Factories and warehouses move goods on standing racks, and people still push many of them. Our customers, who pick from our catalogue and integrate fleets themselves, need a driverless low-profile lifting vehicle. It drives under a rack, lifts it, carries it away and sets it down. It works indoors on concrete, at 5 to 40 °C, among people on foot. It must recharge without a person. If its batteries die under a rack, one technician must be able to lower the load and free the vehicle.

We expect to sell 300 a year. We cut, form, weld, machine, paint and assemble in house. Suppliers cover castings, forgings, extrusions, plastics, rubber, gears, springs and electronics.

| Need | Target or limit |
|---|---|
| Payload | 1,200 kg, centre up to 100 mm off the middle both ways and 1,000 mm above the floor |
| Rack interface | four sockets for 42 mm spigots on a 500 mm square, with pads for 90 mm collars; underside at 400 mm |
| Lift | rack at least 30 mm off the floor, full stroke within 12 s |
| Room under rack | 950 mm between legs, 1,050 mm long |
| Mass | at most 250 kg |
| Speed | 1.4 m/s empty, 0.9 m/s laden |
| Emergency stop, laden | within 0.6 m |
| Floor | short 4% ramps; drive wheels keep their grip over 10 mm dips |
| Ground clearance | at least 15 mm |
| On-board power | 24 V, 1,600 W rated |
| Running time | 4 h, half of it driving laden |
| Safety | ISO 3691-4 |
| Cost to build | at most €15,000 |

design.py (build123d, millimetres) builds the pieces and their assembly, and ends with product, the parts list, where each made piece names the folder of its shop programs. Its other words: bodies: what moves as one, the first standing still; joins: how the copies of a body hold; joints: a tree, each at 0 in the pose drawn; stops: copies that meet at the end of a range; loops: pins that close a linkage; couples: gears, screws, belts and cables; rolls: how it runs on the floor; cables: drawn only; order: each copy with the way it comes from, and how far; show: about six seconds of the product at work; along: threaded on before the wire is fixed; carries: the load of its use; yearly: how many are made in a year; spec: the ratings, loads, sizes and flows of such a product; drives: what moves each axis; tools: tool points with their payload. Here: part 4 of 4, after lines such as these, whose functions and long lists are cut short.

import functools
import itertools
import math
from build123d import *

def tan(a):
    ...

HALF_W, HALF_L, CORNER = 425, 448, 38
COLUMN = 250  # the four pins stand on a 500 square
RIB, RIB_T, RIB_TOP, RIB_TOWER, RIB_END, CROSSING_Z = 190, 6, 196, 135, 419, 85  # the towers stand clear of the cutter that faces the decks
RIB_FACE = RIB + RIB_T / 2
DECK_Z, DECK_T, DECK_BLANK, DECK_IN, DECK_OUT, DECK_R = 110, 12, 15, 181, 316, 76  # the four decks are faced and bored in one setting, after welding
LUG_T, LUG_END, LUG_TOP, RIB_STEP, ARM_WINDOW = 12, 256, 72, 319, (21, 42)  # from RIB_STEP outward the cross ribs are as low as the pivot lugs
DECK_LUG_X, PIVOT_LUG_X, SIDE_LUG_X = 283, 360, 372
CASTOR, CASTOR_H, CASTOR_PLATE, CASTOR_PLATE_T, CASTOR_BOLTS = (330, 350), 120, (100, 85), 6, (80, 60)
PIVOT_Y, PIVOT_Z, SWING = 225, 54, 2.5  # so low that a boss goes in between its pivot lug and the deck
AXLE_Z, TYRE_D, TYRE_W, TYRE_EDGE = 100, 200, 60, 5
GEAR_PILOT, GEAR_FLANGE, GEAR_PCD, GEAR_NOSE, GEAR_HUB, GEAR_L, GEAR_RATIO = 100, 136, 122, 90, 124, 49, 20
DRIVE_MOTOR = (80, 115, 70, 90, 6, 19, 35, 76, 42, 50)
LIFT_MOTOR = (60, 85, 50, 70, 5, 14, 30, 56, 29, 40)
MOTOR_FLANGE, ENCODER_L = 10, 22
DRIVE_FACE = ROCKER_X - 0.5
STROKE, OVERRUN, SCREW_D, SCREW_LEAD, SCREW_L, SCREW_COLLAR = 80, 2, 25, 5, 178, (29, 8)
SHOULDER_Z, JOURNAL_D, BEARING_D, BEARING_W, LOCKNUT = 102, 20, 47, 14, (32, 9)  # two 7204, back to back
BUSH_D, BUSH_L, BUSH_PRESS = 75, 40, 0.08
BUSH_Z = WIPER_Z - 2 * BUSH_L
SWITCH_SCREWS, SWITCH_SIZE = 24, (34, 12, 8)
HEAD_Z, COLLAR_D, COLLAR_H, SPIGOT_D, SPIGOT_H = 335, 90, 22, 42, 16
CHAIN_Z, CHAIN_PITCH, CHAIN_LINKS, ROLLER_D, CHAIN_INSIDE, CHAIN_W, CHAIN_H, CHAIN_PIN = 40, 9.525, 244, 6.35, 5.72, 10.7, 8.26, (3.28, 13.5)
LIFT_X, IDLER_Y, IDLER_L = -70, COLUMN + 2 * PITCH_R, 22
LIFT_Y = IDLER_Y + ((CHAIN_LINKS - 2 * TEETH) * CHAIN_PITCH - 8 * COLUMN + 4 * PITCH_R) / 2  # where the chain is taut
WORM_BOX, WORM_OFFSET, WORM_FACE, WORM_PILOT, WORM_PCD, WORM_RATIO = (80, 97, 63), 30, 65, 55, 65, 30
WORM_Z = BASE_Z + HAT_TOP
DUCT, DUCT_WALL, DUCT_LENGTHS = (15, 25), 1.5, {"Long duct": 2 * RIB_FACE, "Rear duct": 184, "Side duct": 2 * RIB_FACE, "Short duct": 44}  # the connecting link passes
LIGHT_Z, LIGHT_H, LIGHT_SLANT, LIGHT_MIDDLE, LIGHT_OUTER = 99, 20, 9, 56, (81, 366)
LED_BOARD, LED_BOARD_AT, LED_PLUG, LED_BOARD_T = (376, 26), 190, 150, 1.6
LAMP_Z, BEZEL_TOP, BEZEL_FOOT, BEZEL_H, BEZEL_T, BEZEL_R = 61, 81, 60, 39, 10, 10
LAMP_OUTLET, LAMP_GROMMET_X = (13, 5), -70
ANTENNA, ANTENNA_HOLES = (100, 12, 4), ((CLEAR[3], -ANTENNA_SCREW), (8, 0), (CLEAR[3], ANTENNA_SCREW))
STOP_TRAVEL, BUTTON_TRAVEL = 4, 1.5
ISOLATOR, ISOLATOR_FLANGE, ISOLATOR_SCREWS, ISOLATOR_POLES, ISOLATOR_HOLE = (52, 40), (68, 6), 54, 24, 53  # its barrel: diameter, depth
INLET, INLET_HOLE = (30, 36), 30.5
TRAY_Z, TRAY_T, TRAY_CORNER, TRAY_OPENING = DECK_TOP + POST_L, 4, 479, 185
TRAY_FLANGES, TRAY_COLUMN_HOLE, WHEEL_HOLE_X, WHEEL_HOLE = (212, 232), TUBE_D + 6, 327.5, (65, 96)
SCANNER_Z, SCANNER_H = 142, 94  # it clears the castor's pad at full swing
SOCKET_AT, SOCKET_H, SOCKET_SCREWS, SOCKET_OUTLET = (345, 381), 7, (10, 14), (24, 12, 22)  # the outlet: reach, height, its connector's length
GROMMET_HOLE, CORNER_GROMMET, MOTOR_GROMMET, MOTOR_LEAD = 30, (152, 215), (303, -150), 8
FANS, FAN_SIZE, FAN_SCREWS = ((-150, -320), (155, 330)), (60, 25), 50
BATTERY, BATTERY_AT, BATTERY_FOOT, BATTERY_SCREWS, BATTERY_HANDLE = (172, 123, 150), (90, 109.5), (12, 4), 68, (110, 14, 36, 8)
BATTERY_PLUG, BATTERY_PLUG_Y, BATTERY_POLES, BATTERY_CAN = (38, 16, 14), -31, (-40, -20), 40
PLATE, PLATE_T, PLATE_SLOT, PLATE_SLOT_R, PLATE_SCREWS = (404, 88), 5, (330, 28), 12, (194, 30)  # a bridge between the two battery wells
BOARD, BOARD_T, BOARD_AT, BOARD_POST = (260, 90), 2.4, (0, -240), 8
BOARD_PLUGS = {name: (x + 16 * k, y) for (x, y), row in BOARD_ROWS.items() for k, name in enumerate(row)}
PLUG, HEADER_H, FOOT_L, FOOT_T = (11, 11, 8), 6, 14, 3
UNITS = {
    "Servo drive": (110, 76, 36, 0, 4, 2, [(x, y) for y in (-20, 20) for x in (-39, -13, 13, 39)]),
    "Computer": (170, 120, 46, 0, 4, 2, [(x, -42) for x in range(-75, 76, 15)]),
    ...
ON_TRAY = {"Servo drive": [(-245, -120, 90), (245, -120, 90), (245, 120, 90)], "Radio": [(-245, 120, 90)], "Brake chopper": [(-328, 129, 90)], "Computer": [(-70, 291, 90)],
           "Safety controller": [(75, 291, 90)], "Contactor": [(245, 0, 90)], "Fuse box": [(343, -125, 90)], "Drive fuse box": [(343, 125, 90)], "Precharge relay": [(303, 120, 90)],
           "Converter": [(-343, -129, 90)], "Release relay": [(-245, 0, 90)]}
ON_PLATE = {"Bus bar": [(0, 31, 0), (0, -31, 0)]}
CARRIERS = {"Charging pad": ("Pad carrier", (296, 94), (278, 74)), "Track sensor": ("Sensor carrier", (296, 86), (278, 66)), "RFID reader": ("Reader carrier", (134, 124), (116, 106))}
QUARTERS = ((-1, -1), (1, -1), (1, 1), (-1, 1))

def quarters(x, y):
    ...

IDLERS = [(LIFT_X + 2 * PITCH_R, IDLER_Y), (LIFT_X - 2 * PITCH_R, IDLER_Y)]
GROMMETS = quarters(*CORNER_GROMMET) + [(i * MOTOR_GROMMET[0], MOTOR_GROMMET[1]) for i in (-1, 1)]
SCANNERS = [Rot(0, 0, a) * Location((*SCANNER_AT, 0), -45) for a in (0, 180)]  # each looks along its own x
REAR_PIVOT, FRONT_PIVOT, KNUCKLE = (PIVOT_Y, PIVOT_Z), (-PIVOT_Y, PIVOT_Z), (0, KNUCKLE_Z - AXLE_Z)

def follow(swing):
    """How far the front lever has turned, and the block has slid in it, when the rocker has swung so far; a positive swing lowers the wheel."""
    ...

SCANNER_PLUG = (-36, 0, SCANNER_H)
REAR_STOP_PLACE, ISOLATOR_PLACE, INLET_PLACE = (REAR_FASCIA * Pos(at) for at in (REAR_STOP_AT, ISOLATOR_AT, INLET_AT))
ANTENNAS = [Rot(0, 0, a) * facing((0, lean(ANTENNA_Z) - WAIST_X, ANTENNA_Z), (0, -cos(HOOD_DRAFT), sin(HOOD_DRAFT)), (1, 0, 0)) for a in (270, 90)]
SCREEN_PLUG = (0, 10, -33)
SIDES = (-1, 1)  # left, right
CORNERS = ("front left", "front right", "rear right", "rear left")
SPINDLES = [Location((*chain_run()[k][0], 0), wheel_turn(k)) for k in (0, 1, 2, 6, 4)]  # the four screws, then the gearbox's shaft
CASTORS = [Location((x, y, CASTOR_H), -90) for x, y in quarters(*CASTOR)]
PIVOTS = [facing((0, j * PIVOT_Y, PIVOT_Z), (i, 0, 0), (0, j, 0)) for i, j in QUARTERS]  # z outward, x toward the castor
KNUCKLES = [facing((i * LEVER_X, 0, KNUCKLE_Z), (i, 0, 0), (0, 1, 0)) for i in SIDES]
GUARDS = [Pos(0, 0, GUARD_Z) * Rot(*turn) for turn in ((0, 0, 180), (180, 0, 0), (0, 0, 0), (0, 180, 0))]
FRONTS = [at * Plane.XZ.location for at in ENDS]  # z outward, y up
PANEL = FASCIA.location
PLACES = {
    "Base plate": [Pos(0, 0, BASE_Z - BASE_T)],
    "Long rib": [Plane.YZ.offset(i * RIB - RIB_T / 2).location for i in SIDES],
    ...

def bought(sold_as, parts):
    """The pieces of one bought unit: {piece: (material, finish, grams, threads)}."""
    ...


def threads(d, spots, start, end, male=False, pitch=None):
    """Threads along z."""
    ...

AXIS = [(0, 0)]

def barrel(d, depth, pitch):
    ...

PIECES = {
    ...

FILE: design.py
    **bought("panel push button 22 mm, short body, red, 24 V, 1 NC", {"Stop button body": ("PA6", "#b8b8bc plastic", 12, barrel(22, 14, 1.5)), "Stop button": ("PC", "#f04444 plastic", 2)}),
    **bought("slotted round panel nut M22x1.5, 28 wide, 3.5 thick, brass", {"Panel nut": ("brass", "nickel", 7, threads(22, AXIS, 0, 3.5, False, 1.5))}),
    **bought("slotted round panel nut M16x1, 20 wide, 3 thick, brass", {"Emergency stop nut": ("brass", "nickel", 3, threads(16, AXIS, 0, 3, False, 1))}),
    **bought("weld stud M5 x 12, ISO 13918 PT, aluminium", {"Weld stud": ("aluminium 5052-H32", "aluminium", 0.7, threads(5, AXIS, 2, 12, True))}),
    **bought("flanged button head screw ISO 7380-2 M4 x 10 with nylon patch", {"Hood screw": ("steel", "zinc steel", 1.5, threads(4, AXIS, 0, -10, True))}),
    **bought("flange lock nut M5 with nylon insert, class 8, zinc plated, DIN 6926", {"Stud nut": ("steel", "zinc steel", 2, threads(5, AXIS, 0, 5))}),
    **{name: {"bought": size} for name, size in {
        "Castor bolt": "ISO4762 M8x16", "Nut screw": "ISO4762 M6x30", "Tube screw": "ISO4762 M5x16", "Column bolt": "ISO4762 M8x30",
        "Head screw": "ISO4762 M12x40", "Switch screw": "ISO4762 M3x14", "Idler bolt": "ISO4762 M8x35", "Guard screw": "ISO4762 M5x8",
        "Bracket bolt": "ISO4762 M8x16", "Worm gear screw": "ISO4762 M6x16", "Lift motor screw": "ISO4762 M5x20", "Keeper screw": "ISO7380 M5x12",
        "Hub gear screw": "ISO4762 M6x16", "Drive motor screw": "ISO4762 M6x20", "Rim screw": "ISO4762 M6x20", "Pull screw": "ISO4762 M6x30",
        "Carrier screw": "ISO4762 M5x16", "Battery screw": "ISO4762 M5x12", "Floor unit screw": "ISO4762 M5x10", "Socket screw": "ISO4762 M4x10",
        "Post screw": "ISO4762 M8x16", "Scanner screw": "ISO4762 M5x10", "Scanner bracket screw": "ISO4762 M4x8", "Fan screw": "ISO4762 M4x30",
        "Speaker screw": "ISO4762 M3x6", "Plate screw": "ISO4762 M4x10", "Unit screw": "ISO4762 M4x8", "Board screw": "ISO4762 M3x6",
        "Skirt screw": "ISO7380 M5x10", "LED board screw": "TAPPING 2.9x9.5", "Bezel screw": "TAPPING 2.9x9.5", "Side screw": "ISO7380 M6x14",
        "E-paper screw": "ISO7380 M3x10", "E-paper nut": "ISO4032 M3", "Antenna screw": "TAPPING 2.9x13", "Screen screw": "TAPPING 2.9x9.5",
        "Arch screw": "ISO7380 M4x8", "Isolator screw": "ISO7380 M4x16", "Isolator nut": "ISO10511 M4",
        "Set screw": "ISO4026 M5x6", "Idler washer": "ISO7089 M8", "Bracket washer": "ISO7089 M8", "Clinch nut": "CLINCH M6"}.items()},
}
for name in ("Grommet", "Lead grommet", "Rib grommet", "Edge guard", "Circlip"):
    PIECES[name]["flexible"] = True
for name in ("Skirt screw", "Side screw", "Rim screw", "E-paper screw"):
    PIECES[name]["finish"] = "zinc steel"
PIECES["Floor unit screw"]["finish"] = "stainless steel"  # A4, which is not magnetic


def copies(name, share=0, of=1):
    """The names of a piece's copies, or of one of so many equal shares of them."""
    count = len(PLACES[name]) // of
    return [f"{name}-{k + 1}" for k in range(share * count, (share + 1) * count)]


def share(names, k, of):
    return [copy for name in names for copy in copies(name, k, of)]


def place_of(copy):
    name, _, number = copy.rpartition("-")
    return PLACES[name][int(number) - 1]


def way(place, x=0, y=0, z=1):
    return [round(v, 6) for v in (place * Pos(x, y, z)).position - place.position]


# ---------------------------------------------------------------- mechanism
BODIES, JOINTS, STOPS, LOOPS, COUPLES, JOINS = {"frame": ["Base plate-1"]}, [], [], [], [], []


def joint(name, members, on, at, axis, kind="hinge", **more):
    BODIES[name] = members
    JOINTS.append({"name": name, "type": kind, "on": on, "moves": name, "at": list(at), "axis": axis, **more})


RAMS = ["lift"] + [f"{corner} ram" for corner in CORNERS[1:]]
for k, (corner, ram, at) in enumerate(zip(CORNERS, RAMS, quarters(COLUMN, COLUMN))):
    n = k + 1
    joint(ram, share(["Ram", "Ball nut", "Guide plate", "Nut screw", "Pin head", "Head screw"], k, 4), "frame", (*at, BUSH_Z + BUSH_L), [0, 0, 1], "slide", range=[-OVERRUN, STROKE + OVERRUN])
    joint(f"{corner} screw", share(["Ball screw", "Bearing inner ring", "Locknut"], k, 4) + share(["Key", "Sprocket", "Set screw"], k, 5), "frame", (*at, SHOULDER_Z - BEARING_W), [0, 0, 1])
    STOPS += [{"joint": ram, "at": -OVERRUN, "between": [f"Guide plate-{n}", f"Bearing housing-{n}"]}, {"joint": ram, "at": STROKE + OVERRUN, "between": [f"Guide plate-{n}", f"Column tube-{n}"]}]
    if k == 0:
        COUPLES.append({"follows": f"{corner} screw", "drive": ram, "ratio": -360 / SCREW_LEAD, "between": ["Ball screw-1", "Ball nut-1"], "unit": True})
    else:
        COUPLES += [{"follows": f"{corner} screw", "drive": "front left screw", "between": [f"Sprocket-{n}", "Sprocket-1"], "belt": "Chain-1"},
                    {"follows": ram, "drive": f"{corner} screw", "ratio": -SCREW_LEAD / 360, "between": [f"Ball nut-{n}", f"Ball screw-{n}"], "unit": True}]
    JOINS += [[bush, f"Column tube-{n}", "press"] for bush in copies("Ram bush", k, 4)]
    JOINS += [[f"Wiper-{n}", f"Column tube-{n}", "snap"], [f"Circlip-{n}", f"Bearing housing-{n}", "snap"]]

joint("lift gear", ["Worm gear wheel-1", "Key-5", "Sprocket-5", "Set screw-5"], "frame", (LIFT_X, LIFT_Y, WORM_Z), [0, 0, 1])
joint("lift rotor", ["Lift motor rotor-1", "Worm-1"], "frame", PLACES["Worm"][0].position, [1, 0, 0])
COUPLES += [{"follows": "lift gear", "drive": "front left screw", "between": ["Sprocket-5", "Sprocket-1"], "belt": "Chain-1"},
            {"follows": "lift rotor", "drive": "lift gear", "ratio": WORM_RATIO, "between": ["Worm-1", "Worm gear wheel-1"], "unit": True}]
for n, at in enumerate(IDLERS, 1):
    joint(f"idler {n}", [f"Idler wheel-{n}"], "frame", (*at, CHAIN_Z), [0, 0, 1])
    COUPLES.append({"follows": f"idler {n}", "drive": "front left screw", "between": [f"Idler wheel-{n}", "Sprocket-1"], "belt": "Chain-1", "crossed": True})

# The floor sets the angle of the levers; the rockers' horns only catch them in a hole, on a kerb or on the hoist
ROCKER_PLATES, LEVER_CORNERS = ["Left rocker plate-1", "Right rocker plate-1"], ((0, 3), (1, 2))  # the front and the rear corner of each side
LEVER = ["Cross tube", "Rocker boss", "Castor arm", "Castor pad", "Pivot bush", "Castor plate", "Castor bolt"]
SERVICE_PARTS = ["Service socket", "Service plug", "Service connector", "Socket screw"]
(LEVER_DOWN, BLOCK_FORWARD), (LEVER_UP, BLOCK_BACK) = follow(SWING), follow(-SWING)
for k, (side, i, (front, rear)) in enumerate(zip(("left", "right"), SIDES, LEVER_CORNERS)):
    n, rocker, lever, plate = k + 1, f"{side} rocker", f"{side} lever", ROCKER_PLATES[k]
    joint(rocker, [plate] + share(LEVER, rear, 4) + share(["Knuckle pin", "Hub gear case", "Hub gear screw", "Drive motor stator", "Drive motor brake", "Drive motor encoder", "Drive motor screw"], k, 2),
          "frame", (i * CASTOR[0], *REAR_PIVOT), [1, 0, 0], range=[-SWING, SWING], holds_by="load")
    joint(lever, [f"Lever plate-{n}"] + share(LEVER, front, 4) + (share(SERVICE_PARTS, 0, 1) if side == "left" else []), "frame", (i * CASTOR[0], *FRONT_PIVOT), [1, 0, 0],
          range=[LEVER_DOWN, LEVER_UP], holds_by="load")
    joint(f"{side} knuckle", [f"Slide block-{n}"], lever, KNUCKLES[k].position, [0, 1, 0], "slide", range=[BLOCK_FORWARD, BLOCK_BACK])
    LOOPS.append({"between": [f"{side} knuckle", rocker], "at": list(KNUCKLES[k].position), "axis": [1, 0, 0]})
    joint(f"{side} wheel", share(["Hub gear output", "Rim", "Tyre", "Rim screw"], k, 2), rocker, PLACES["Tyre"][k].position, [1, 0, 0])
    joint(f"{side} rotor", share(["Drive motor rotor", "Hub gear sun"], k, 2), rocker, (i * DRIVE_FACE, 0, AXLE_Z), [1, 0, 0])
    COUPLES.append({"follows": f"{side} rotor", "drive": f"{side} wheel", "ratio": -GEAR_RATIO, "between": [f"Hub gear sun-{n}", f"Hub gear output-{n}"], "unit": True})
    STOPS += [{"joint": rocker, "at": SWING, "between": [plate, "Base plate-1"]}, {"joint": rocker, "at": -SWING, "between": [plate, f"Cross tube-{front + 1}"]}]
    JOINS += [[f"Cross tube-{rear + 1}", plate, "weld"], [f"Cross tube-{front + 1}", f"Lever plate-{n}", "weld"], [f"Knuckle pin-{n}", plate, "press"], [f"Tyre-{n}", f"Rim-{n}", "overmould"]]
for k, (corner, carrier) in enumerate(zip(CORNERS, ("left lever", "right lever", "right rocker", "left rocker"))):
    JOINS += [[piece, f"Castor arm-{k + 1}", "weld"] for piece in share(["Cross tube", "Rocker boss", "Castor pad"], k, 4)]  # MAG fillets
    JOINS += [[bush, f"Rocker boss-{k + 1}", "press"] for bush in copies("Pivot bush", k, 4)]
    joint(f"{corner} swivel", [f"Castor fork-{k + 1}"], carrier, CASTORS[k].position, [0, 0, 1])
    joint(f"{corner} castor", [f"Castor wheels-{k + 1}"], f"{corner} swivel", PLACES["Castor wheels"][k].position, [1, 0, 0])

joint("on switch", ["Selector handle-1"], "frame", place_of("Selector handle-1").position, way(PANEL), range=[-90, 0])
joint("isolator", ["Isolator handle-1"], "frame", place_of("Isolator handle-1").position, way(ISOLATOR_PLACE), range=[-90, 0])
for name, copy, travel in (("emergency stop", "Emergency stop head-1", STOP_TRAVEL), ("rear emergency stop", "Emergency stop head-2", STOP_TRAVEL),
                           ("start", "Start button-1", BUTTON_TRAVEL), ("stop", "Stop button-1", BUTTON_TRAVEL)):
    joint(name, [copy], "frame", place_of(copy).position, way(place_of(copy), z=-1), "slide", range=[0, travel])

# The frame is MAG welded, the X's studs are set by capacitor discharge, and ABS is joined to ABS by solvent cement
# Lenses, trim and ducts are bonded with an elastic adhesive, whose film is left out
LUGS = ("Deck lug", "Pivot lug", "Side lug")
JOINS += [[rib, "Base plate-1", "weld"] for rib in share(["Long rib", "Cross rib", "End rib", *LUGS], 0, 1)]
JOINS += [[rib, long, "weld"] for rib in share(["Cross rib", "End rib"], 0, 1) for long in copies("Long rib")]
JOINS += [[f"{name}-{n}", f"Cross rib-{1 + (j > 0)}", "weld"] for name in LUGS for n, (_, j) in enumerate(QUARTERS, 1)]
JOINS += [[f"Deck plate-{n}", rib, "weld"] for n, (i, j) in enumerate(QUARTERS, 1) for rib in (f"Long rib-{1 + (i > 0)}", f"Cross rib-{1 + (j > 0)}", f"Deck lug-{n}")]
JOINS += [[duct, "Base plate-1", "glue"] for duct in share(DUCT_LENGTHS, 0, 1)]
JOINS += [[stud, "X top-1", "weld"] for stud in copies("Weld stud")]
JOINS += [[piece, "Hood-1", "glue"] for piece in share(["Infill", "X inlay", "Screen frame", "Button pocket"], 0, 1)] + [["E-paper-1", "Button pocket-1", "glue"]]
JOINS += [[grommet, "Upper frame-1", "snap"] for grommet in share(["Grommet", "Lead grommet"], 0, 1)] + [["Edge guard-1", "Electronics plate-1", "snap"]]
JOINS += [[f"{socket} cap-1", f"{socket} body-1", "press"] for socket in ("Port", "Inlet")]
for k in (0, 1):
    JOINS += [[f"Light lens-{k + 1}", f"Skirt-{k + 1}", "glue"], [f"Antenna-{k + 1}", f"Antenna cover-{k + 1}", "glue"]]
    JOINS += [[nut, f"Skirt-{k + 1}", "press"] for nut in copies("Clinch nut", k, 2)]
    JOINS += [[grommet, f"End rib-{k + 1}", "snap"] for grommet in copies("Rib grommet", k, 2)]


# ---------------------------------------------------------------- order of assembly
# Screws from M4 up that join metal to metal, and set screws, go in with medium threadlocker. None is used at the hood, the batteries, the scanners or any other plastic,
# which it would crack: those go in dry, the hood's screws and stud nuts at 0.5 N m (13 MPa under a flange), locked by their nylon
ABOVE, BELOW = [0, 0, 1], [0, 0, -1]


def put(names, source=ABOVE, travel=300):
    return [{"put": [names] if isinstance(names, str) else names, "from": source, "travel": travel}]


def in_turn(names, source=ABOVE, travel=300):
    return [step for name in names for step in put(name, source, travel)]


def drive(names, travel=45):
    """Screws, nuts and bushes go in along their own axes, those of one direction in one step."""
    steps = {}
    for name in names:
        steps.setdefault(tuple(way(place_of(name))), []).append(name)
    return [step for source, some in steps.items() for step in put(some, list(source), travel)]


def group(name, *steps):
    return [{"group": name, "steps": [step for some in steps for step in some]}]


def column_steps(k):
    def of(*names):
        return share(names, k, 4)
    rings = list(zip(of("Bearing outer ring"), of("Bearing inner ring")))
    return (group(f"housing {k + 1}", put(of("Bearing housing")), put(list(rings[0]), ABOVE, 80), put(list(rings[1]), ABOVE, 80), put(of("Circlip"), ABOVE, 50))
            + group(f"tube {k + 1}", put(of("Column tube")), in_turn(of("Ram bush"), ABOVE, 100), put(of("Wiper"), ABOVE, 20))
            + group(f"column {k + 1}", put(of("Ball screw", "Ball nut")), put(of("Ram"), ABOVE, 150), put(of("Guide plate"), BELOW, 120), drive(of("Nut screw"), 120),
                    put(f"@housing {k + 1}", BELOW, 120), put(of("Locknut"), BELOW, 50), sprocket_steps(k), put(f"@tube {k + 1}", ABOVE, 220), drive(of("Tube screw"), 25))
            + put(f"@column {k + 1}", ABOVE, 200) + drive(of("Column bolt")))


def sprocket_steps(k):
    return put(f"Key-{k + 1}", way(SPINDLES[k], 1, 0, 0), 10) + put(f"Sprocket-{k + 1}", BELOW, 40) + drive([f"Set screw-{k + 1}"], 15)


def motor_steps(name, k, of):
    screws = copies(f"{name} screw", k, of)
    return put(share([f"{name} {part}" for part in ("stator", "rotor", "brake", "encoder")], k, of), way(place_of(screws[0])), 40) + drive(screws, 25)


def lever_steps(corner, plate):
    """It is welded in a fixture, reamed and plated before its bushes go in."""
    def of(name):
        return copies(name, corner, 4)
    out, inward = way(PIVOTS[corner]), way(PIVOTS[corner], z=-1)
    return (put(of("Castor arm")) + put(of("Rocker boss"), out, 60) + put(of("Cross tube"), inward, 40) + put(plate, inward, 60) + put(of("Castor pad"), way(PIVOTS[corner], 1, 0, 0), 80)
            + drive(of("Pivot bush"), 30))


def pin_steps(corner):
    return (drive(copies("Pivot pin", corner, 4), 110) + put(copies("Pin keeper", corner, 4), way(PIVOTS[corner], 1, 0, 0), 10) + drive(copies("Keeper screw", corner, 4), 20))


def bogie_steps(k):
    """Both levers of a side are linked on the bench and lowered in with their wheel, then moved in under the decks; the motor follows from the battery bay."""
    def of(*names):
        return share(names, k, 2)
    (front, rear), out, inward = LEVER_CORNERS[k], [SIDES[k], 0, 0], [-SIDES[k], 0, 0]
    way_in = [[0, 0, (LUG_TOP + DECK_Z) / 2 - PIVOT_Z], [SIDES[k] * (DECK_OUT - DECK_LUG_X - LUG_T), 0, 0], [0, 0, 400]]
    return (group(f"wheel {k + 1}", put(of("Rim")), [{"put": of("Tyre"), "in_place": "poured"}])
            + group(f"lever {k + 1}", lever_steps(front, of("Lever plate")))
            + group(f"bogie {k + 1}", lever_steps(rear, ROCKER_PLATES[k]), put(of("Knuckle pin"), inward, 20), put(of("Hub gear case", "Hub gear output", "Hub gear sun"), out, 40),
                    drive(of("Hub gear screw")), put(of("Slide block"), inward, 20), put(f"@lever {k + 1}", inward, 20), put(f"@wheel {k + 1}", out, 80), drive(of("Rim screw")))
            + [{"put": [f"@bogie {k + 1}"], "path": way_in}] + pin_steps(front) + pin_steps(rear)
            + [{"put": of(*[f"Drive motor {part}" for part in ("stator", "rotor", "brake", "encoder")]), "path": [[-SIDES[k] * 140, 0, 0], [0, 0, 300]]}]
            + [{"put": [screw], "path": [[-SIDES[k] * 200, 0, 0], [0, 0, 300]]} for screw in of("Drive motor screw")])


def floor_unit_steps(k, kind):
    carrier = CARRIERS[kind][0]
    return (group(carrier, put(f"{carrier}-1"), put(f"{kind}-1", ABOVE, 30), drive(copies("Floor unit screw", k, 3), 20))
            + put(f"@{carrier}") + drive(copies("Carrier screw", k, 3), 200))


def skirt_steps(k):
    def of(*names):
        return share(names, k, 2)
    out, inward = way(FRONTS[k]), way(FRONTS[k], z=-1)
    return (group(f"skirt {k + 1}", put(of("Skirt")), drive(of("Clinch nut"), 10), put(of("Light lens"), inward, 20), in_turn(of("LED board"), inward, 20), drive(of("LED board screw"), 15),
                  put(of("Flash lamp"), out, 15), put(of("Lamp bezel"), out, 20), drive(of("Bezel screw"), 15))
            + drive(of("Rib grommet", "Skirt post", "Skirt stop"), 15) + put(f"@skirt {k + 1}", out, 280) + drive(of("Skirt screw"), 15))


def stop_steps(k):
    return drive(share(["Emergency stop body", "Emergency stop head"], k, 2), 50) + drive(copies("Emergency stop nut", k, 2), 35)


def all_of(*names):
    return share(names, 0, 1)


PANEL_OUT, PANEL_IN = way(PANEL), way(PANEL, z=-1)
ORDER = [
    *put("Base plate-1"), *put(all_of("Long rib")), *put(all_of("Cross rib")), *put(all_of("End rib", *LUGS)), *put(all_of("Deck plate")),
    *[step for duct in all_of(*DUCT_LENGTHS) for step in put(duct, way(place_of(duct), z=-1), 2 * RIB_FACE + 20)],
    *[step for k, kind in enumerate(CARRIERS) for step in floor_unit_steps(k, kind)],
    *[step for k in range(4) for step in column_steps(k)], *[step for k in (0, 1) for step in put(share(["Idler hub", "Idler wheel"], k, 2))],
    *group("lift drive", put("Gearbox bracket-1"), put(all_of("Worm gear case", "Worm gear wheel", "Worm"), ABOVE, 50), drive(all_of("Worm gear screw")), sprocket_steps(4),
           motor_steps("Lift motor", 0, 1)),
    *put("@lift drive"), *drive(all_of("Bracket washer")), *drive(all_of("Bracket bolt")), *drive(all_of("Pull screw")),
    {"put": ["Chain-1"], "in_place": "threaded"},  # with all four rams on their lower stops; its connecting link is closed in the open, by the idlers, and it is tensioned once they are bolted
    {"put": ["Idler cover-1"], "path": [[0, 0, 14], [0, -25, 0], [0, 0, 150]]}, *drive(all_of("Idler washer")), *drive(all_of("Idler bolt")),
    *[step for k, guard in enumerate(GUARDS, 1) for step in put(f"Sprocket guard-{k}", way(guard, 0, 1, 0), 190)], *drive(all_of("Guard screw"), 15),
    *drive(copies("Lift switch", 0, 2), 25), *drive(copies("Switch screw", 0, 2), 20), *drive(all_of("Post")),
    *bogie_steps(0), *bogie_steps(1),
    *[step for k in range(4) for step in put(share(["Castor plate", "Castor fork", "Castor wheels"], k, 4), BELOW, 130)], *drive(all_of("Castor bolt"), 25),
    *put(all_of("Battery")), *drive(all_of("Battery screw"), 200),
    *put(all_of("Service socket", "Service plug", "Service connector")), *drive(all_of("Socket screw")),
    *skirt_steps(0), *skirt_steps(1), *drive(all_of("Side plate"), 20), *drive(all_of("Side screw"), 20),
    *put("Upper frame-1", ABOVE, 200), *drive(all_of("Post screw")), *put(all_of("Grommet", "Lead grommet"), ABOVE, 20), *put(all_of("Wheel arch")), *drive(all_of("Arch screw")),
    *drive(copies("Lift switch", 1, 2), 10), *drive(copies("Switch screw", 1, 2), 20),
    *[step for k in (0, 1) for step in group(f"scanner {k + 1}", put(f"Scanner-{k + 1}"), put(f"Scanner bracket-{k + 1}", way(SCANNERS[k], -1, 0, 0), 20), drive(copies("Scanner screw", k, 2), 15))
      + put(f"@scanner {k + 1}")], *drive(all_of("Scanner bracket screw")),
    *put(all_of("Fan", "Speaker", *ON_TRAY)), *put("Electronics plate-1"), *put("Edge guard-1", ABOVE, 20), *put(all_of(*ON_PLATE)),
    *drive(all_of("Fan screw", "Speaker screw", "Plate screw", "Unit screw", "Board post")), *put("Vehicle board-1"), *drive(all_of("Board screw")),
    *group("X", put("X top-1"), drive(all_of("Weld stud"), 15)),
    *group("pocket", put("Button pocket-1"), drive(all_of("E-paper", "E-paper glass"), 12), drive(all_of("E-paper screw"), 12), drive(all_of("E-paper nut"), 10), stop_steps(0),
           drive(all_of("Start button body", "Start button"), 22), drive(all_of("Stop button body", "Stop button"), 22), drive(copies("Panel nut", 1, 2), 25)),
    *[step for k in (0, 1) for step in group(f"antenna {k + 1}", put(f"Antenna cover-{k + 1}"), put(f"Antenna-{k + 1}", way(ANTENNAS[k], z=-1), 25))],
    *group("hood", put("Hood-1"), put("@X", ABOVE, 50), drive(all_of("Stud nut"), 15), put(all_of("X inlay", "Infill"), ABOVE, 20), put("Screen frame-1", PANEL_IN, 20),
           put(all_of("Touchscreen case", "Touchscreen glass"), PANEL_IN, 20), drive(all_of("Screen screw"), 12), put("@pocket", PANEL_OUT, 60),
           drive(all_of("Selector body", "Selector handle"), 40), drive(all_of("Port body", "Port cap"), 40), drive(copies("Panel nut", 0, 2), 35), stop_steps(1),
           drive(all_of("Isolator body", "Isolator handle"), 50), drive(all_of("Isolator screw"), 20), drive(all_of("Isolator nut"), 10),
           drive(all_of("Inlet body", "Inlet cap"), 45), drive(all_of("Inlet nut"), 35),
           put("@antenna 1", way(ANTENNAS[0]), 20), put("@antenna 2", way(ANTENNAS[1]), 20), drive(all_of("Antenna screw"), 20)),
    *put(all_of("Pin head"), ABOVE, 20), *drive(all_of("Head screw"), 60), *put("@hood", ABOVE, 200), *drive(all_of("Hood screw"), 15),
]


# ---------------------------------------------------------------- harness
# Rails
#   battery  25.6 V: four modules, each with its own 60 A protection, a touch-proof plug and 10 mm2 leads, on two bus bars; 16 mm2 through the isolator to the fuse box.
#            Turned off, it breaks that lead, and its auxiliary contact the modules' enable line, so that the bus bars are dead too
#   charge   28.4 V, 40 A fuse: the 30 A receiver, 6 mm2, started and stopped over CAN
#   inlet    24 to 28.4 V, 40 A fuse, 6 mm2: a wired charger, or with the isolator off a supply that runs logic, lift and wheels in the batteries' place
#   drives   25.6 V, 100 A fuse (68 A rated, 170 A for seconds): contactor, closed once the precharge relay has filled the drives; then 40 A fuses and 10 mm2
#            to the wheels' drives (30 A, 90 A peak) and to the chopper, which burns what full batteries refuse from 31 V up, and 20 A to the lift's drive
#   logic    24 V regulated, 6.5 A: 10 A fuse, 1.5 mm2 through the on switch to the converter (18 to 36 V in, 8.4 A at 20 V) and on to the vehicle board, which fuses each
#            branch: computer with screen 1.6 A (fuse 3 A), safety controller with scanners and coils 1 A (2 A), radio 0.3 A (1 A), each drive's logic, encoder and
#            brake 0.9 A (2 A), lights, lamp and fan of each end 0.6 A (1 A), switches (0.5 A). Switched off, the contactor is open and the brakes are on
#   release  24 V from outside at the service socket, 3 A fuse, one pin for the wheels' brakes and one for the lift's. Each pin works a forcibly guided relay that changes
#            both leads of its brakes over from the drives to the socket, but only while the start button is held and neither emergency stop is pressed. The safety
#            controller reads the relays' contacts back, and gives no torque unless both have dropped. With its brake lifted, the lift is wound down at the worm
#   5 V 1 A and 3.3 V 0.3 A from the vehicle board's converters, the first rated 60 V: controller, CAN and e-paper
# Loads and inputs
#   wheel motors (28 A, 75 A peak): servo drives 1 and 2, by 3 x 4 mm2 in a sleeve, with a loop at the rocker
#   wheel encoders: one shielded lead to the drive and one to the safety controller, which limits the speed and picks the scanners' fields by it
#   lift motor (12 A, 18 A peak) and its encoder: servo drive 3, by 3 x 1.5 mm2 in a sleeve and a shielded lead
#   three spring brakes (0.7 A, the lift's 0.35 A): the safe brake control of their own servo drives, which breaks plus and minus on two channels, tests each, clamps
#            the coil so that it falls in 30 ms, and reports to the safety controller in the torque enable's lead; a coded lead each, through the release relay
#   two fans, two flash lamps, and the left, middle and right strip of each end: switched outputs of the vehicle board
#   four lower lift switches: safety controller; with any ram raised it allows 1 m/s, not 1.57
#   four upper lift switches, stop button, e-paper: vehicle board; the lift halts if the four rams don't leave and arrive together
#   front and rear emergency stop (2 NC, the third for the release), two scanners, start button as reset: safety controller. A scanner's trip is a monitored ramp by the drives, after which
#            torque enable and brakes drop; an emergency stop drops them at once, and the contactor too. The brakes alone give 1,600 N: 0.44 m laden, and they hold on 11%
#   servo drives, track sensor, RFID reader, vehicle board, and the chain of shunt, batteries and charger: CAN from the computer; screen, port, radio and speaker: its own sockets
# The leads end in latching plugs and are tied into bundles, which leave the battery wells open; they are drawn singly
POWER_Z, MOTOR_Z, DATA_Z, SIGNAL_Z = 279, 293, 300, 306  # the layers in which the leads cross under the hood
LOOP_Y = -305  # the hood's leads lie in loops along here, so that it lifts off before they are unplugged
BEND = 3.8  # radius, in diameters
LANES = [p for y in (PLATE[1] / 2 - 10, TRAY_OPENING + 10) for p in quarters(TRAY_OPENING + 10, y)]  # where the bundles turn round the wells
SOCKETS = {
    "Servo drive": ("plus", "minus", "brake", "motor", "encoder", "CAN", "torque enable", "logic"),
    "Radio": ("supply", "data", "antenna 1", "antenna 2"), "Charging pad": ("plus", "minus", "CAN"), "Track sensor": ("CAN",), "RFID reader": ("CAN",),
    "Fuse box": ("logic", "CAN", "charge", "inlet", "battery", "drives"), "Drive fuse box": ("in", "drive 1", "chopper", "drive 2", "drive 3"), "Brake chopper": ("minus", "plus"),
    "Contactor": ("in", "out", "coil", "before", "after"), "Precharge relay": ("before", "after", "coil"), "Bus bar": [x for x, _ in UNITS["Bus bar"][-1]],
    "Converter": ("24 V", "0 V", "plus", "minus"), "Release relay": ("brake 1", "brake 2", "brake 3", "drive 1", "drive 2", "drive 3", "socket", "hold", "monitor"),
    "Computer": ("screen", "port", "speaker", "track", "board", "supply", "radio", "drives", "batteries", "safety", "RFID"),
    "Safety controller": ("supply", "release", "reset", "stop 1", "contactor", "precharge", "drive 1", "drive 2", "drive 3", "scanner 1",
                          "encoder 1", "encoder 2", "lower 1", "lower 2", "lower 3", "lower 4", "stop 2", "computer", "scanner 2"),
}

def cable(d, colour, *corners, start="frame"):
    """Straight runs with rounded corners; start is the body that carries the first plug and bend."""
    points = [Vector(p) for p in corners]
    runs = [(b - a).normalized() for a, b in zip(points, points[1:])]
    through = [(points[0], runs[0])]
    for p, a, b in zip(points[1:], runs, runs[1:]):
        reach = BEND * d * tan(a.get_angle(b) / 2)
        through += [(p - a * reach, a), (p + b * reach, b)]
    through.append((points[-1], runs[-1]))
    return {"d": d, "finish": f"{colour} rubber", "through": [[start if k < 2 else "frame", [round(v, 2) for v in p], [round(v, 4) for v in a]] for k, (p, a) in enumerate(through)]}


def on(copy, x=0, y=0, z=0):
    return (place_of(copy) * Pos(x, y, z)).position


def plug(copy, name, aside=0):
    kind = copy.rpartition("-")[0]
    _, _, high, *_, plugs = UNITS[kind]
    x, y = plugs[SOCKETS[kind].index(name)]
    return on(copy, x + aside, y, high + PLUG[2])


def header(name, aside=0):
    x, y = BOARD_PLUGS[name]
    return on("Vehicle board-1", x + aside, y, BOARD_T + HEADER_H)


def round_wells(a, b):
    """The turns of the shortest way from a to b that keeps off the battery wells and the columns; none for a battery's own leads."""
    def blocked(p, q):
        points = [(abs(p[0] + (q[0] - p[0]) * k / 100), abs(p[1] + (q[1] - p[1]) * k / 100)) for k in range(101)]
        return any(x < TRAY_OPENING and PLATE[1] / 2 < y < TRAY_OPENING or math.dist((x, y), (COLUMN, COLUMN)) < TRAY_COLUMN_HOLE / 2 for x, y in points)
    ways = sorted(([a, *some, b] for n in range(4) for some in itertools.permutations(LANES, n)), key=lambda w: sum(map(math.dist, w, w[1:])))
    return [] if blocked(a, a) or blocked(b, b) else next(w for w in ways if not any(map(blocked, w, w[1:])))[1:-1]


def over(z, start, *rest):
    """Up from the start, across at that height, and down into the last point."""
    plan = [tuple(p)[:2] for p in (start, *rest)]
    return [start, (*plan[0], z), *[(*p, z) for a, b in zip(plan, plan[1:]) for p in (*round_wells(a, b), b)], rest[-1]]


def under(z, start, way_up):
    """Up from the start, and across at that height to where it rises through the upper frame."""
    return [start, (*tuple(start)[:2], z), (*way_up, z)]


def rise(corners, z, *rest):
    return [*corners[:-1], *over(z, corners[-1], *rest)]


def motor_plugs(name, n, size):
    square, length, *_, brake, brake_l, encoder = size
    return [on(f"{name} stator-{n}", x, 0, z) for x, z in ((square / 2 + 16, -50), (brake / 2 + 5, -length - 18), (encoder / 2 + 7, -length - brake_l - ENCODER_L / 2))]


def in_grommet(k, x=0, y=0):
    return (GROMMETS[k][0] + x, GROMMETS[k][1] + y)


def from_panel(copy, depth, out, y=-345, aside=0):
    """Out of the back of a panel device, and level toward the middle."""
    start, corner = on(copy, aside, 0, -depth), on(copy, aside, 0, -depth - out)
    return [start, corner, (corner.X, y, corner.Z)]


PLUS, MINUS, COMPUTER, SAFETY, CHARGER = "Bus bar-1", "Bus bar-2", "Computer-1", "Safety controller-1", "Charging pad-1"
FUSES, DRIVE_FUSES, CONTACTOR, PRECHARGE, CHOPPER, DRIVES = "Fuse box-1", "Drive fuse box-1", "Contactor-1", "Precharge relay-1", "Brake chopper-1", copies("Servo drive")
CONVERTER, RELEASE = "Converter-1", "Release relay-1"
CABLES = []
for battery in copies("Battery"):
    for x, bar, colour in zip(BATTERY_POLES, (PLUS, MINUS), ("red", "black")):
        pole = on(battery, x, BATTERY_PLUG_Y, BATTERY[2] + BATTERY_PLUG[2])
        CABLES.append(cable(6, colour, *over(POWER_Z - 15, pole, plug(bar, round(pole.X)))))
PACK_BUS = [plug(CHARGER, "CAN"), *[on(battery, BATTERY_CAN + x, BATTERY_PLUG_Y, BATTERY[2] + PLUG[2]) for battery in copies("Battery") for x in (-2, 2)],
            plug(FUSES, "CAN", -2), plug(FUSES, "CAN", 2), plug(COMPUTER, "batteries")]
DRIVE_BUS = [plug(COMPUTER, "drives"), *[plug(unit, "CAN", x) for unit in DRIVES[::-1] for x in (2, -2)]]
CABLES += [cable(3, "violet", *over(DATA_Z, a, b)) for bus in (PACK_BUS, DRIVE_BUS) for a, b in zip(bus[::2], bus[1::2])]
CABLES += [cable(4.5, "red", *over(POWER_Z, plug(CHARGER, "plus"), plug(FUSES, "charge"))), cable(4.5, "black", *over(POWER_Z, plug(CHARGER, "minus"), plug(MINUS, 30))),
           cable(7, "red", *over(MOTOR_Z, plug(FUSES, "drives"), plug(CONTACTOR, "in"))),
           cable(7, "red", *over(MOTOR_Z, plug(CONTACTOR, "out"), plug(DRIVE_FUSES, "in"))),
           *[cable(3, "red", *over(POWER_Z, plug(CONTACTOR, side), plug(PRECHARGE, side))) for side in ("before", "after")],
           cable(6, "red", *over(POWER_Z, plug(DRIVE_FUSES, "chopper"), plug(CHOPPER, "plus"))), cable(6, "black", *over(POWER_Z, plug(MINUS, -90), plug(CHOPPER, "minus"))),
           cable(3, "yellow", *over(SIGNAL_Z, plug(SAFETY, "release"), plug(RELEASE, "monitor"))), cable(3, "black", *over(POWER_Z, plug(MINUS, -30), plug(CONVERTER, "minus"))),
           *[cable(3, colour, *over(POWER_Z, plug(CONVERTER, pole), header("supply", x))) for colour, pole, x in (("red", "24 V", -2), ("black", "0 V", 2))],
           cable(3, "grey", *over(DATA_Z, plug(SAFETY, "contactor"), plug(CONTACTOR, "coil"))), cable(3, "grey", *over(DATA_Z, plug(SAFETY, "precharge"), plug(PRECHARGE, "coil")))]
for n, (unit, x) in enumerate(zip(DRIVES, (-130, 130, 90)), 1):
    CABLES += [cable(6, "red", *over(MOTOR_Z, plug(DRIVE_FUSES, f"drive {n}"), plug(unit, "plus"))), cable(6, "black", *over(POWER_Z, plug(MINUS, x), plug(unit, "minus"))),
               cable(3, "yellow", *over(SIGNAL_Z, plug(SAFETY, f"drive {n}"), plug(unit, "torque enable"))), cable(3, "black", *over(DATA_Z, header(f"drive {n}"), plug(unit, "logic"))),
               cable(3, "black", *over(POWER_Z, plug(unit, "brake"), plug(RELEASE, f"drive {n}")))]
for k, (side, i) in enumerate(zip(("left", "right"), SIDES)):
    power, brake, encoder = motor_plugs("Drive motor", k + 1, DRIVE_MOTOR)
    loop = [*under(187, power, (power.X, -70)), (i * 240, -140, 162), (*in_grommet(4 + k), 162)]
    CABLES += [cable(MOTOR_LEAD, "orange", *rise(loop, MOTOR_Z, plug(DRIVES[k], "motor")), start=f"{side} rocker"),
               cable(3, "black", *rise(under(176, brake, (i * 122, -7)), DATA_Z, plug(RELEASE, f"brake {k + 1}")), start=f"{side} rocker"),
               *[cable(4, "green", *rise(under(160, encoder + Vector(0, 2.5 * j), (i * 75, 6 * j)), SIGNAL_Z, end), start=f"{side} rocker")
                 for j, end in zip(SIDES, (plug(DRIVES[k], "encoder"), plug(SAFETY, f"encoder {k + 1}")))]]
POWER, BRAKE, ENCODER = motor_plugs("Lift motor", 1, LIFT_MOTOR)
CABLES += [cable(5.5, "orange", *rise(under(174, POWER, in_grommet(2, -6, -2)), MOTOR_Z, plug(DRIVES[2], "motor"))),
           cable(3, "black", *rise(under(162, BRAKE, in_grommet(2, 0, -8)), DATA_Z, plug(RELEASE, "brake 3"))),
           cable(4, "green", *rise(under(168, ENCODER, in_grommet(2, 6, -4)), SIGNAL_Z, plug(DRIVES[2], "encoder"))),
           cable(4, "violet", *rise(under(150, plug("RFID reader-1", "CAN"), in_grommet(2, 0, -1)), DATA_Z, plug(COMPUTER, "RFID")))]
for k, (i, j) in enumerate(QUARTERS):
    lower, upper = (on(f"Lift switch-{k + n}", 0, 0, SWITCH_SIZE[2]) for n in (1, 5))
    CABLES += [cable(3, "black", lower, *over(SIGNAL_Z, (*in_grommet(k, 7 * i, 3 * j), lower.Z), plug(SAFETY, f"lower {k + 1}"))),
               cable(3, "black", upper, *over(SIGNAL_Z, (upper.X - 20 * i, upper.Y, upper.Z), header(f"upper switch {k + 1}")))]
for k, (end, j) in enumerate(zip(("front", "rear"), SIDES)):
    for n, board in enumerate(copies("LED board", k, 2), 1):
        for pin, colour in zip((-1, 0, 1), ("red", "black", "blue")):
            socket = on(board, 2 * pin - LED_PLUG, 0, -HEADER_H)
            grommet = in_grommet(QUARTERS.index((math.copysign(1, socket.X), j)), 2 * pin, 8 * j)
            CABLES.append(cable(1.5, colour, socket, *rise(under(150 + 2 * pin, (socket.X, j * (RIB_END - 4.5), LIGHT_Z), grommet), DATA_Z + 2 * pin, header(f"{end} lights {n}", 2.5 * pin))))
    behind = [(x, j * (RIB_END + 12), LAMP_Z) for x in (0, -j * LAMP_GROMMET_X)]
    CABLES.append(cable(3, "grey", on(f"Flash lamp-{k + 1}", 0, 0, -LAMP_OUTLET[1]), *behind,
                        *rise(under(158, (behind[1][0], j * (RIB_END - 14), LAMP_Z), in_grommet(2 * k, -6 * j, 5 * j)), SIGNAL_Z, header(f"{end} lamp"))))
    fan, out = (on(f"Fan-{k + 1}", 0, -j * (FAN_SIZE[0] / 2 + y), FAN_SIZE[1] / 2) for y in (0, 12))
    CABLES += [cable(2, "black", fan, *over(POWER_Z, out, header(f"{end} fan"))),
               cable(5, "yellow", *over((MOTOR_Z, DATA_Z)[k], on(f"Scanner-{k + 1}", *SCANNER_PLUG[:2], SCANNER_H + PLUG[2]), (-j * 185, j * 330), plug(SAFETY, f"scanner {k + 1}")))]
    antenna = [on(f"Antenna-{k + 1}", 0, 0, -ANTENNA[2] - z) for z in (6, 45)]
    CABLES.append(cable(2.5, "black", antenna[0], *over(DATA_Z, antenna[1], (j * 310, -110), plug("Radio-1", f"antenna {k + 1}"))))
SOCKET = on("Service connector-1", 0, 0, SOCKET_OUTLET[2])
CABLES += [cable(4, "black", SOCKET, (-120, SOCKET.Y, SOCKET.Z), *over(SIGNAL_Z, (*in_grommet(0, 0, 5), SOCKET.Z), plug(RELEASE, "socket")), start="left lever"),
           cable(4, "violet", *rise(under(140, plug("Track sensor-1", "CAN"), in_grommet(1, -4, 4)), DATA_Z, plug(COMPUTER, "track"))),
           cable(4, "black", *over(MOTOR_Z, header("computer"), plug(COMPUTER, "supply"))), cable(3, "violet", *over(DATA_Z, header("data"), plug(COMPUTER, "board"))),
           cable(3, "black", *over(MOTOR_Z, header("safety"), plug(SAFETY, "supply"))), cable(4, "green", *over(SIGNAL_Z, plug(SAFETY, "computer"), plug(COMPUTER, "safety"))),
           cable(3, "black", *over(POWER_Z, header("radio"), plug("Radio-1", "supply"))), cable(4, "green", *over(MOTOR_Z, plug("Radio-1", "data"), plug(COMPUTER, "radio"))),
           cable(2, "grey", *over(DATA_Z, on("Speaker-1", 0, 0, 35), plug(COMPUTER, "speaker")))]
SCREEN_LEAD = [on("Touchscreen case-1", *SCREEN_PLUG[:2], SCREEN_PLUG[2] - z) for z in (0, 10)]
CABLES += [cable(5, "black", *SCREEN_LEAD, *over(MOTOR_Z, (SCREEN_LEAD[1].X, -335, SCREEN_LEAD[1].Z), (90, LOOP_Y), (90, LOOP_Y + 60), plug(COMPUTER, "screen"))),
           cable(4, "green", *rise(from_panel("Port body-1", 28, 8, -360), MOTOR_Z, (170, LOOP_Y), plug(COMPUTER, "port"))),
           *[cable(3, "red", *rise([Vector(p) + Vector(3 * i, 0) for p in from_panel("Selector body-1", 32, 6, -335)], DATA_Z, (150, LOOP_Y + 4 * i), end))
             for i, end in zip(SIDES, (plug(CONVERTER, "plus"), plug(FUSES, "logic")))],
           cable(3.5, "yellow", *rise(from_panel("Emergency stop body-1", 28, 6), MOTOR_Z, (-60, LOOP_Y), plug(SAFETY, "stop 1"))),
           cable(3.5, "yellow", *rise(from_panel("Emergency stop body-2", 28, 6, 345), MOTOR_Z, (-150, -LOOP_Y), (-150, -LOOP_Y - 50), plug(SAFETY, "stop 2"))),
           cable(2, "black", *rise(from_panel("Start button body-1", 18, 7), POWER_Z, (-70, LOOP_Y), plug(SAFETY, "reset"))),
           cable(2, "black", *rise(from_panel("Stop button body-1", 18, 7), POWER_Z, (-70, LOOP_Y + 5), header("stop"))),
           cable(3, "grey", *rise(from_panel("E-paper-1", 8, 6, -335), SIGNAL_Z, (-90, LOOP_Y), (-90, LOOP_Y + 30), header("paper")))]
CABLES += [cable(2, "grey", *rise(from_panel(copy, depth, 6, y, 4), POWER_Z, *loop, plug(RELEASE, "hold", x)))  # the three contacts lie in series
           for copy, depth, y, loop, x in (("Emergency stop body-1", 28, -345, [(-80, LOOP_Y)], -3), ("Start button body-1", 18, -345, [(-80, LOOP_Y + 5)], 0),
                                           ("Emergency stop body-2", 28, 345, [(-155, -LOOP_Y), (-155, -LOOP_Y - 50)], 3))]
for d, colour, copy, depth, aside, z, end in (
        (7, "red", "Isolator body-1", ISOLATOR[1], ISOLATOR_POLES / 2, MOTOR_Z, plug(PLUS, 90)), (7, "red", "Isolator body-1", ISOLATOR[1], -ISOLATOR_POLES / 2, DATA_Z, plug(FUSES, "battery")),
        (2, "grey", "Isolator body-1", ISOLATOR[1], 0, SIGNAL_Z, on("Battery-3", BATTERY_CAN, BATTERY_PLUG_Y + 3, BATTERY[2] + PLUG[2])),
        (4.5, "red", "Inlet body-1", INLET[1], -5, SIGNAL_Z, plug(FUSES, "inlet")), (4.5, "black", "Inlet body-1", INLET[1], 5, DATA_Z, plug(MINUS, 50))):
    CABLES.append(cable(d, colour, *rise(from_panel(copy, depth, 10, 325, aside), z, (20 + aside, -LOOP_Y + aside), (20 + aside, -LOOP_Y - 70 + aside), end)))

product = {
    "name": "Low-profile lifting AGV",
    "yearly": 300,
    "pieces": PIECES,
    "bodies": BODIES,
    "joins": JOINS,
    "joints": JOINTS,
    "stops": STOPS,
    "loops": LOOPS,
    "couples": COUPLES,
    "rolls": {"along": [0, -1, 0], "wheels": [["left wheel", "Tyre-1"], ["right wheel", "Tyre-2"], *[[f"{corner} castor", f"Castor wheels-{n}"] for n, corner in enumerate(CORNERS, 1)]]},
    # Wheels: 1.9 N m x 20 x 0.95. Lift: 0.8 N m x 30 x 0.7 (worm) x 0.95 (chain) x 0.9 x 2 pi / 5 mm; its peak is held to the gearbox's 20 N m
    "drives": [*[{"joint": f"{side} wheel", "by": [f"Drive motor stator-{n}", f"Drive motor rotor-{n}"], "rated": 36, "peak": 95, "speed": 900, "brake": True}
                 for n, side in enumerate(("left", "right"), 1)],
               {"joint": "lift", "by": ["Lift motor stator-1", "Lift motor rotor-1"], "rated": 18000, "peak": 21000, "speed": 8.3, "brake": True}],
    "tools": [{"on": f"Pin head-{n}", "at": [x, y, HEAD_Z + COLLAR_H], "payload_kg": 300} for n, (x, y) in enumerate(quarters(COLUMN, COLUMN), 1)],
    "carries": [{"on": copies("Pin head"), "newtons": 11800}],
    "cables": CABLES,
    "order": ORDER,
    "show": [{"move": {"roll": 500}, "seconds": 1.5}, {"move": {"lift": STROKE}, "seconds": 2}, {"move": {"roll": 1000}, "seconds": 1.5}, {"move": {"lift": 0}, "seconds": 1.5}],
    "spec": {"size": [2 * HALF_W, 2 * (HALF_L + BEZEL_T), HEAD_Z + COLLAR_H + SPIGOT_H], "volts": 24, "watts": 1600,
             "grams": 200000},
}
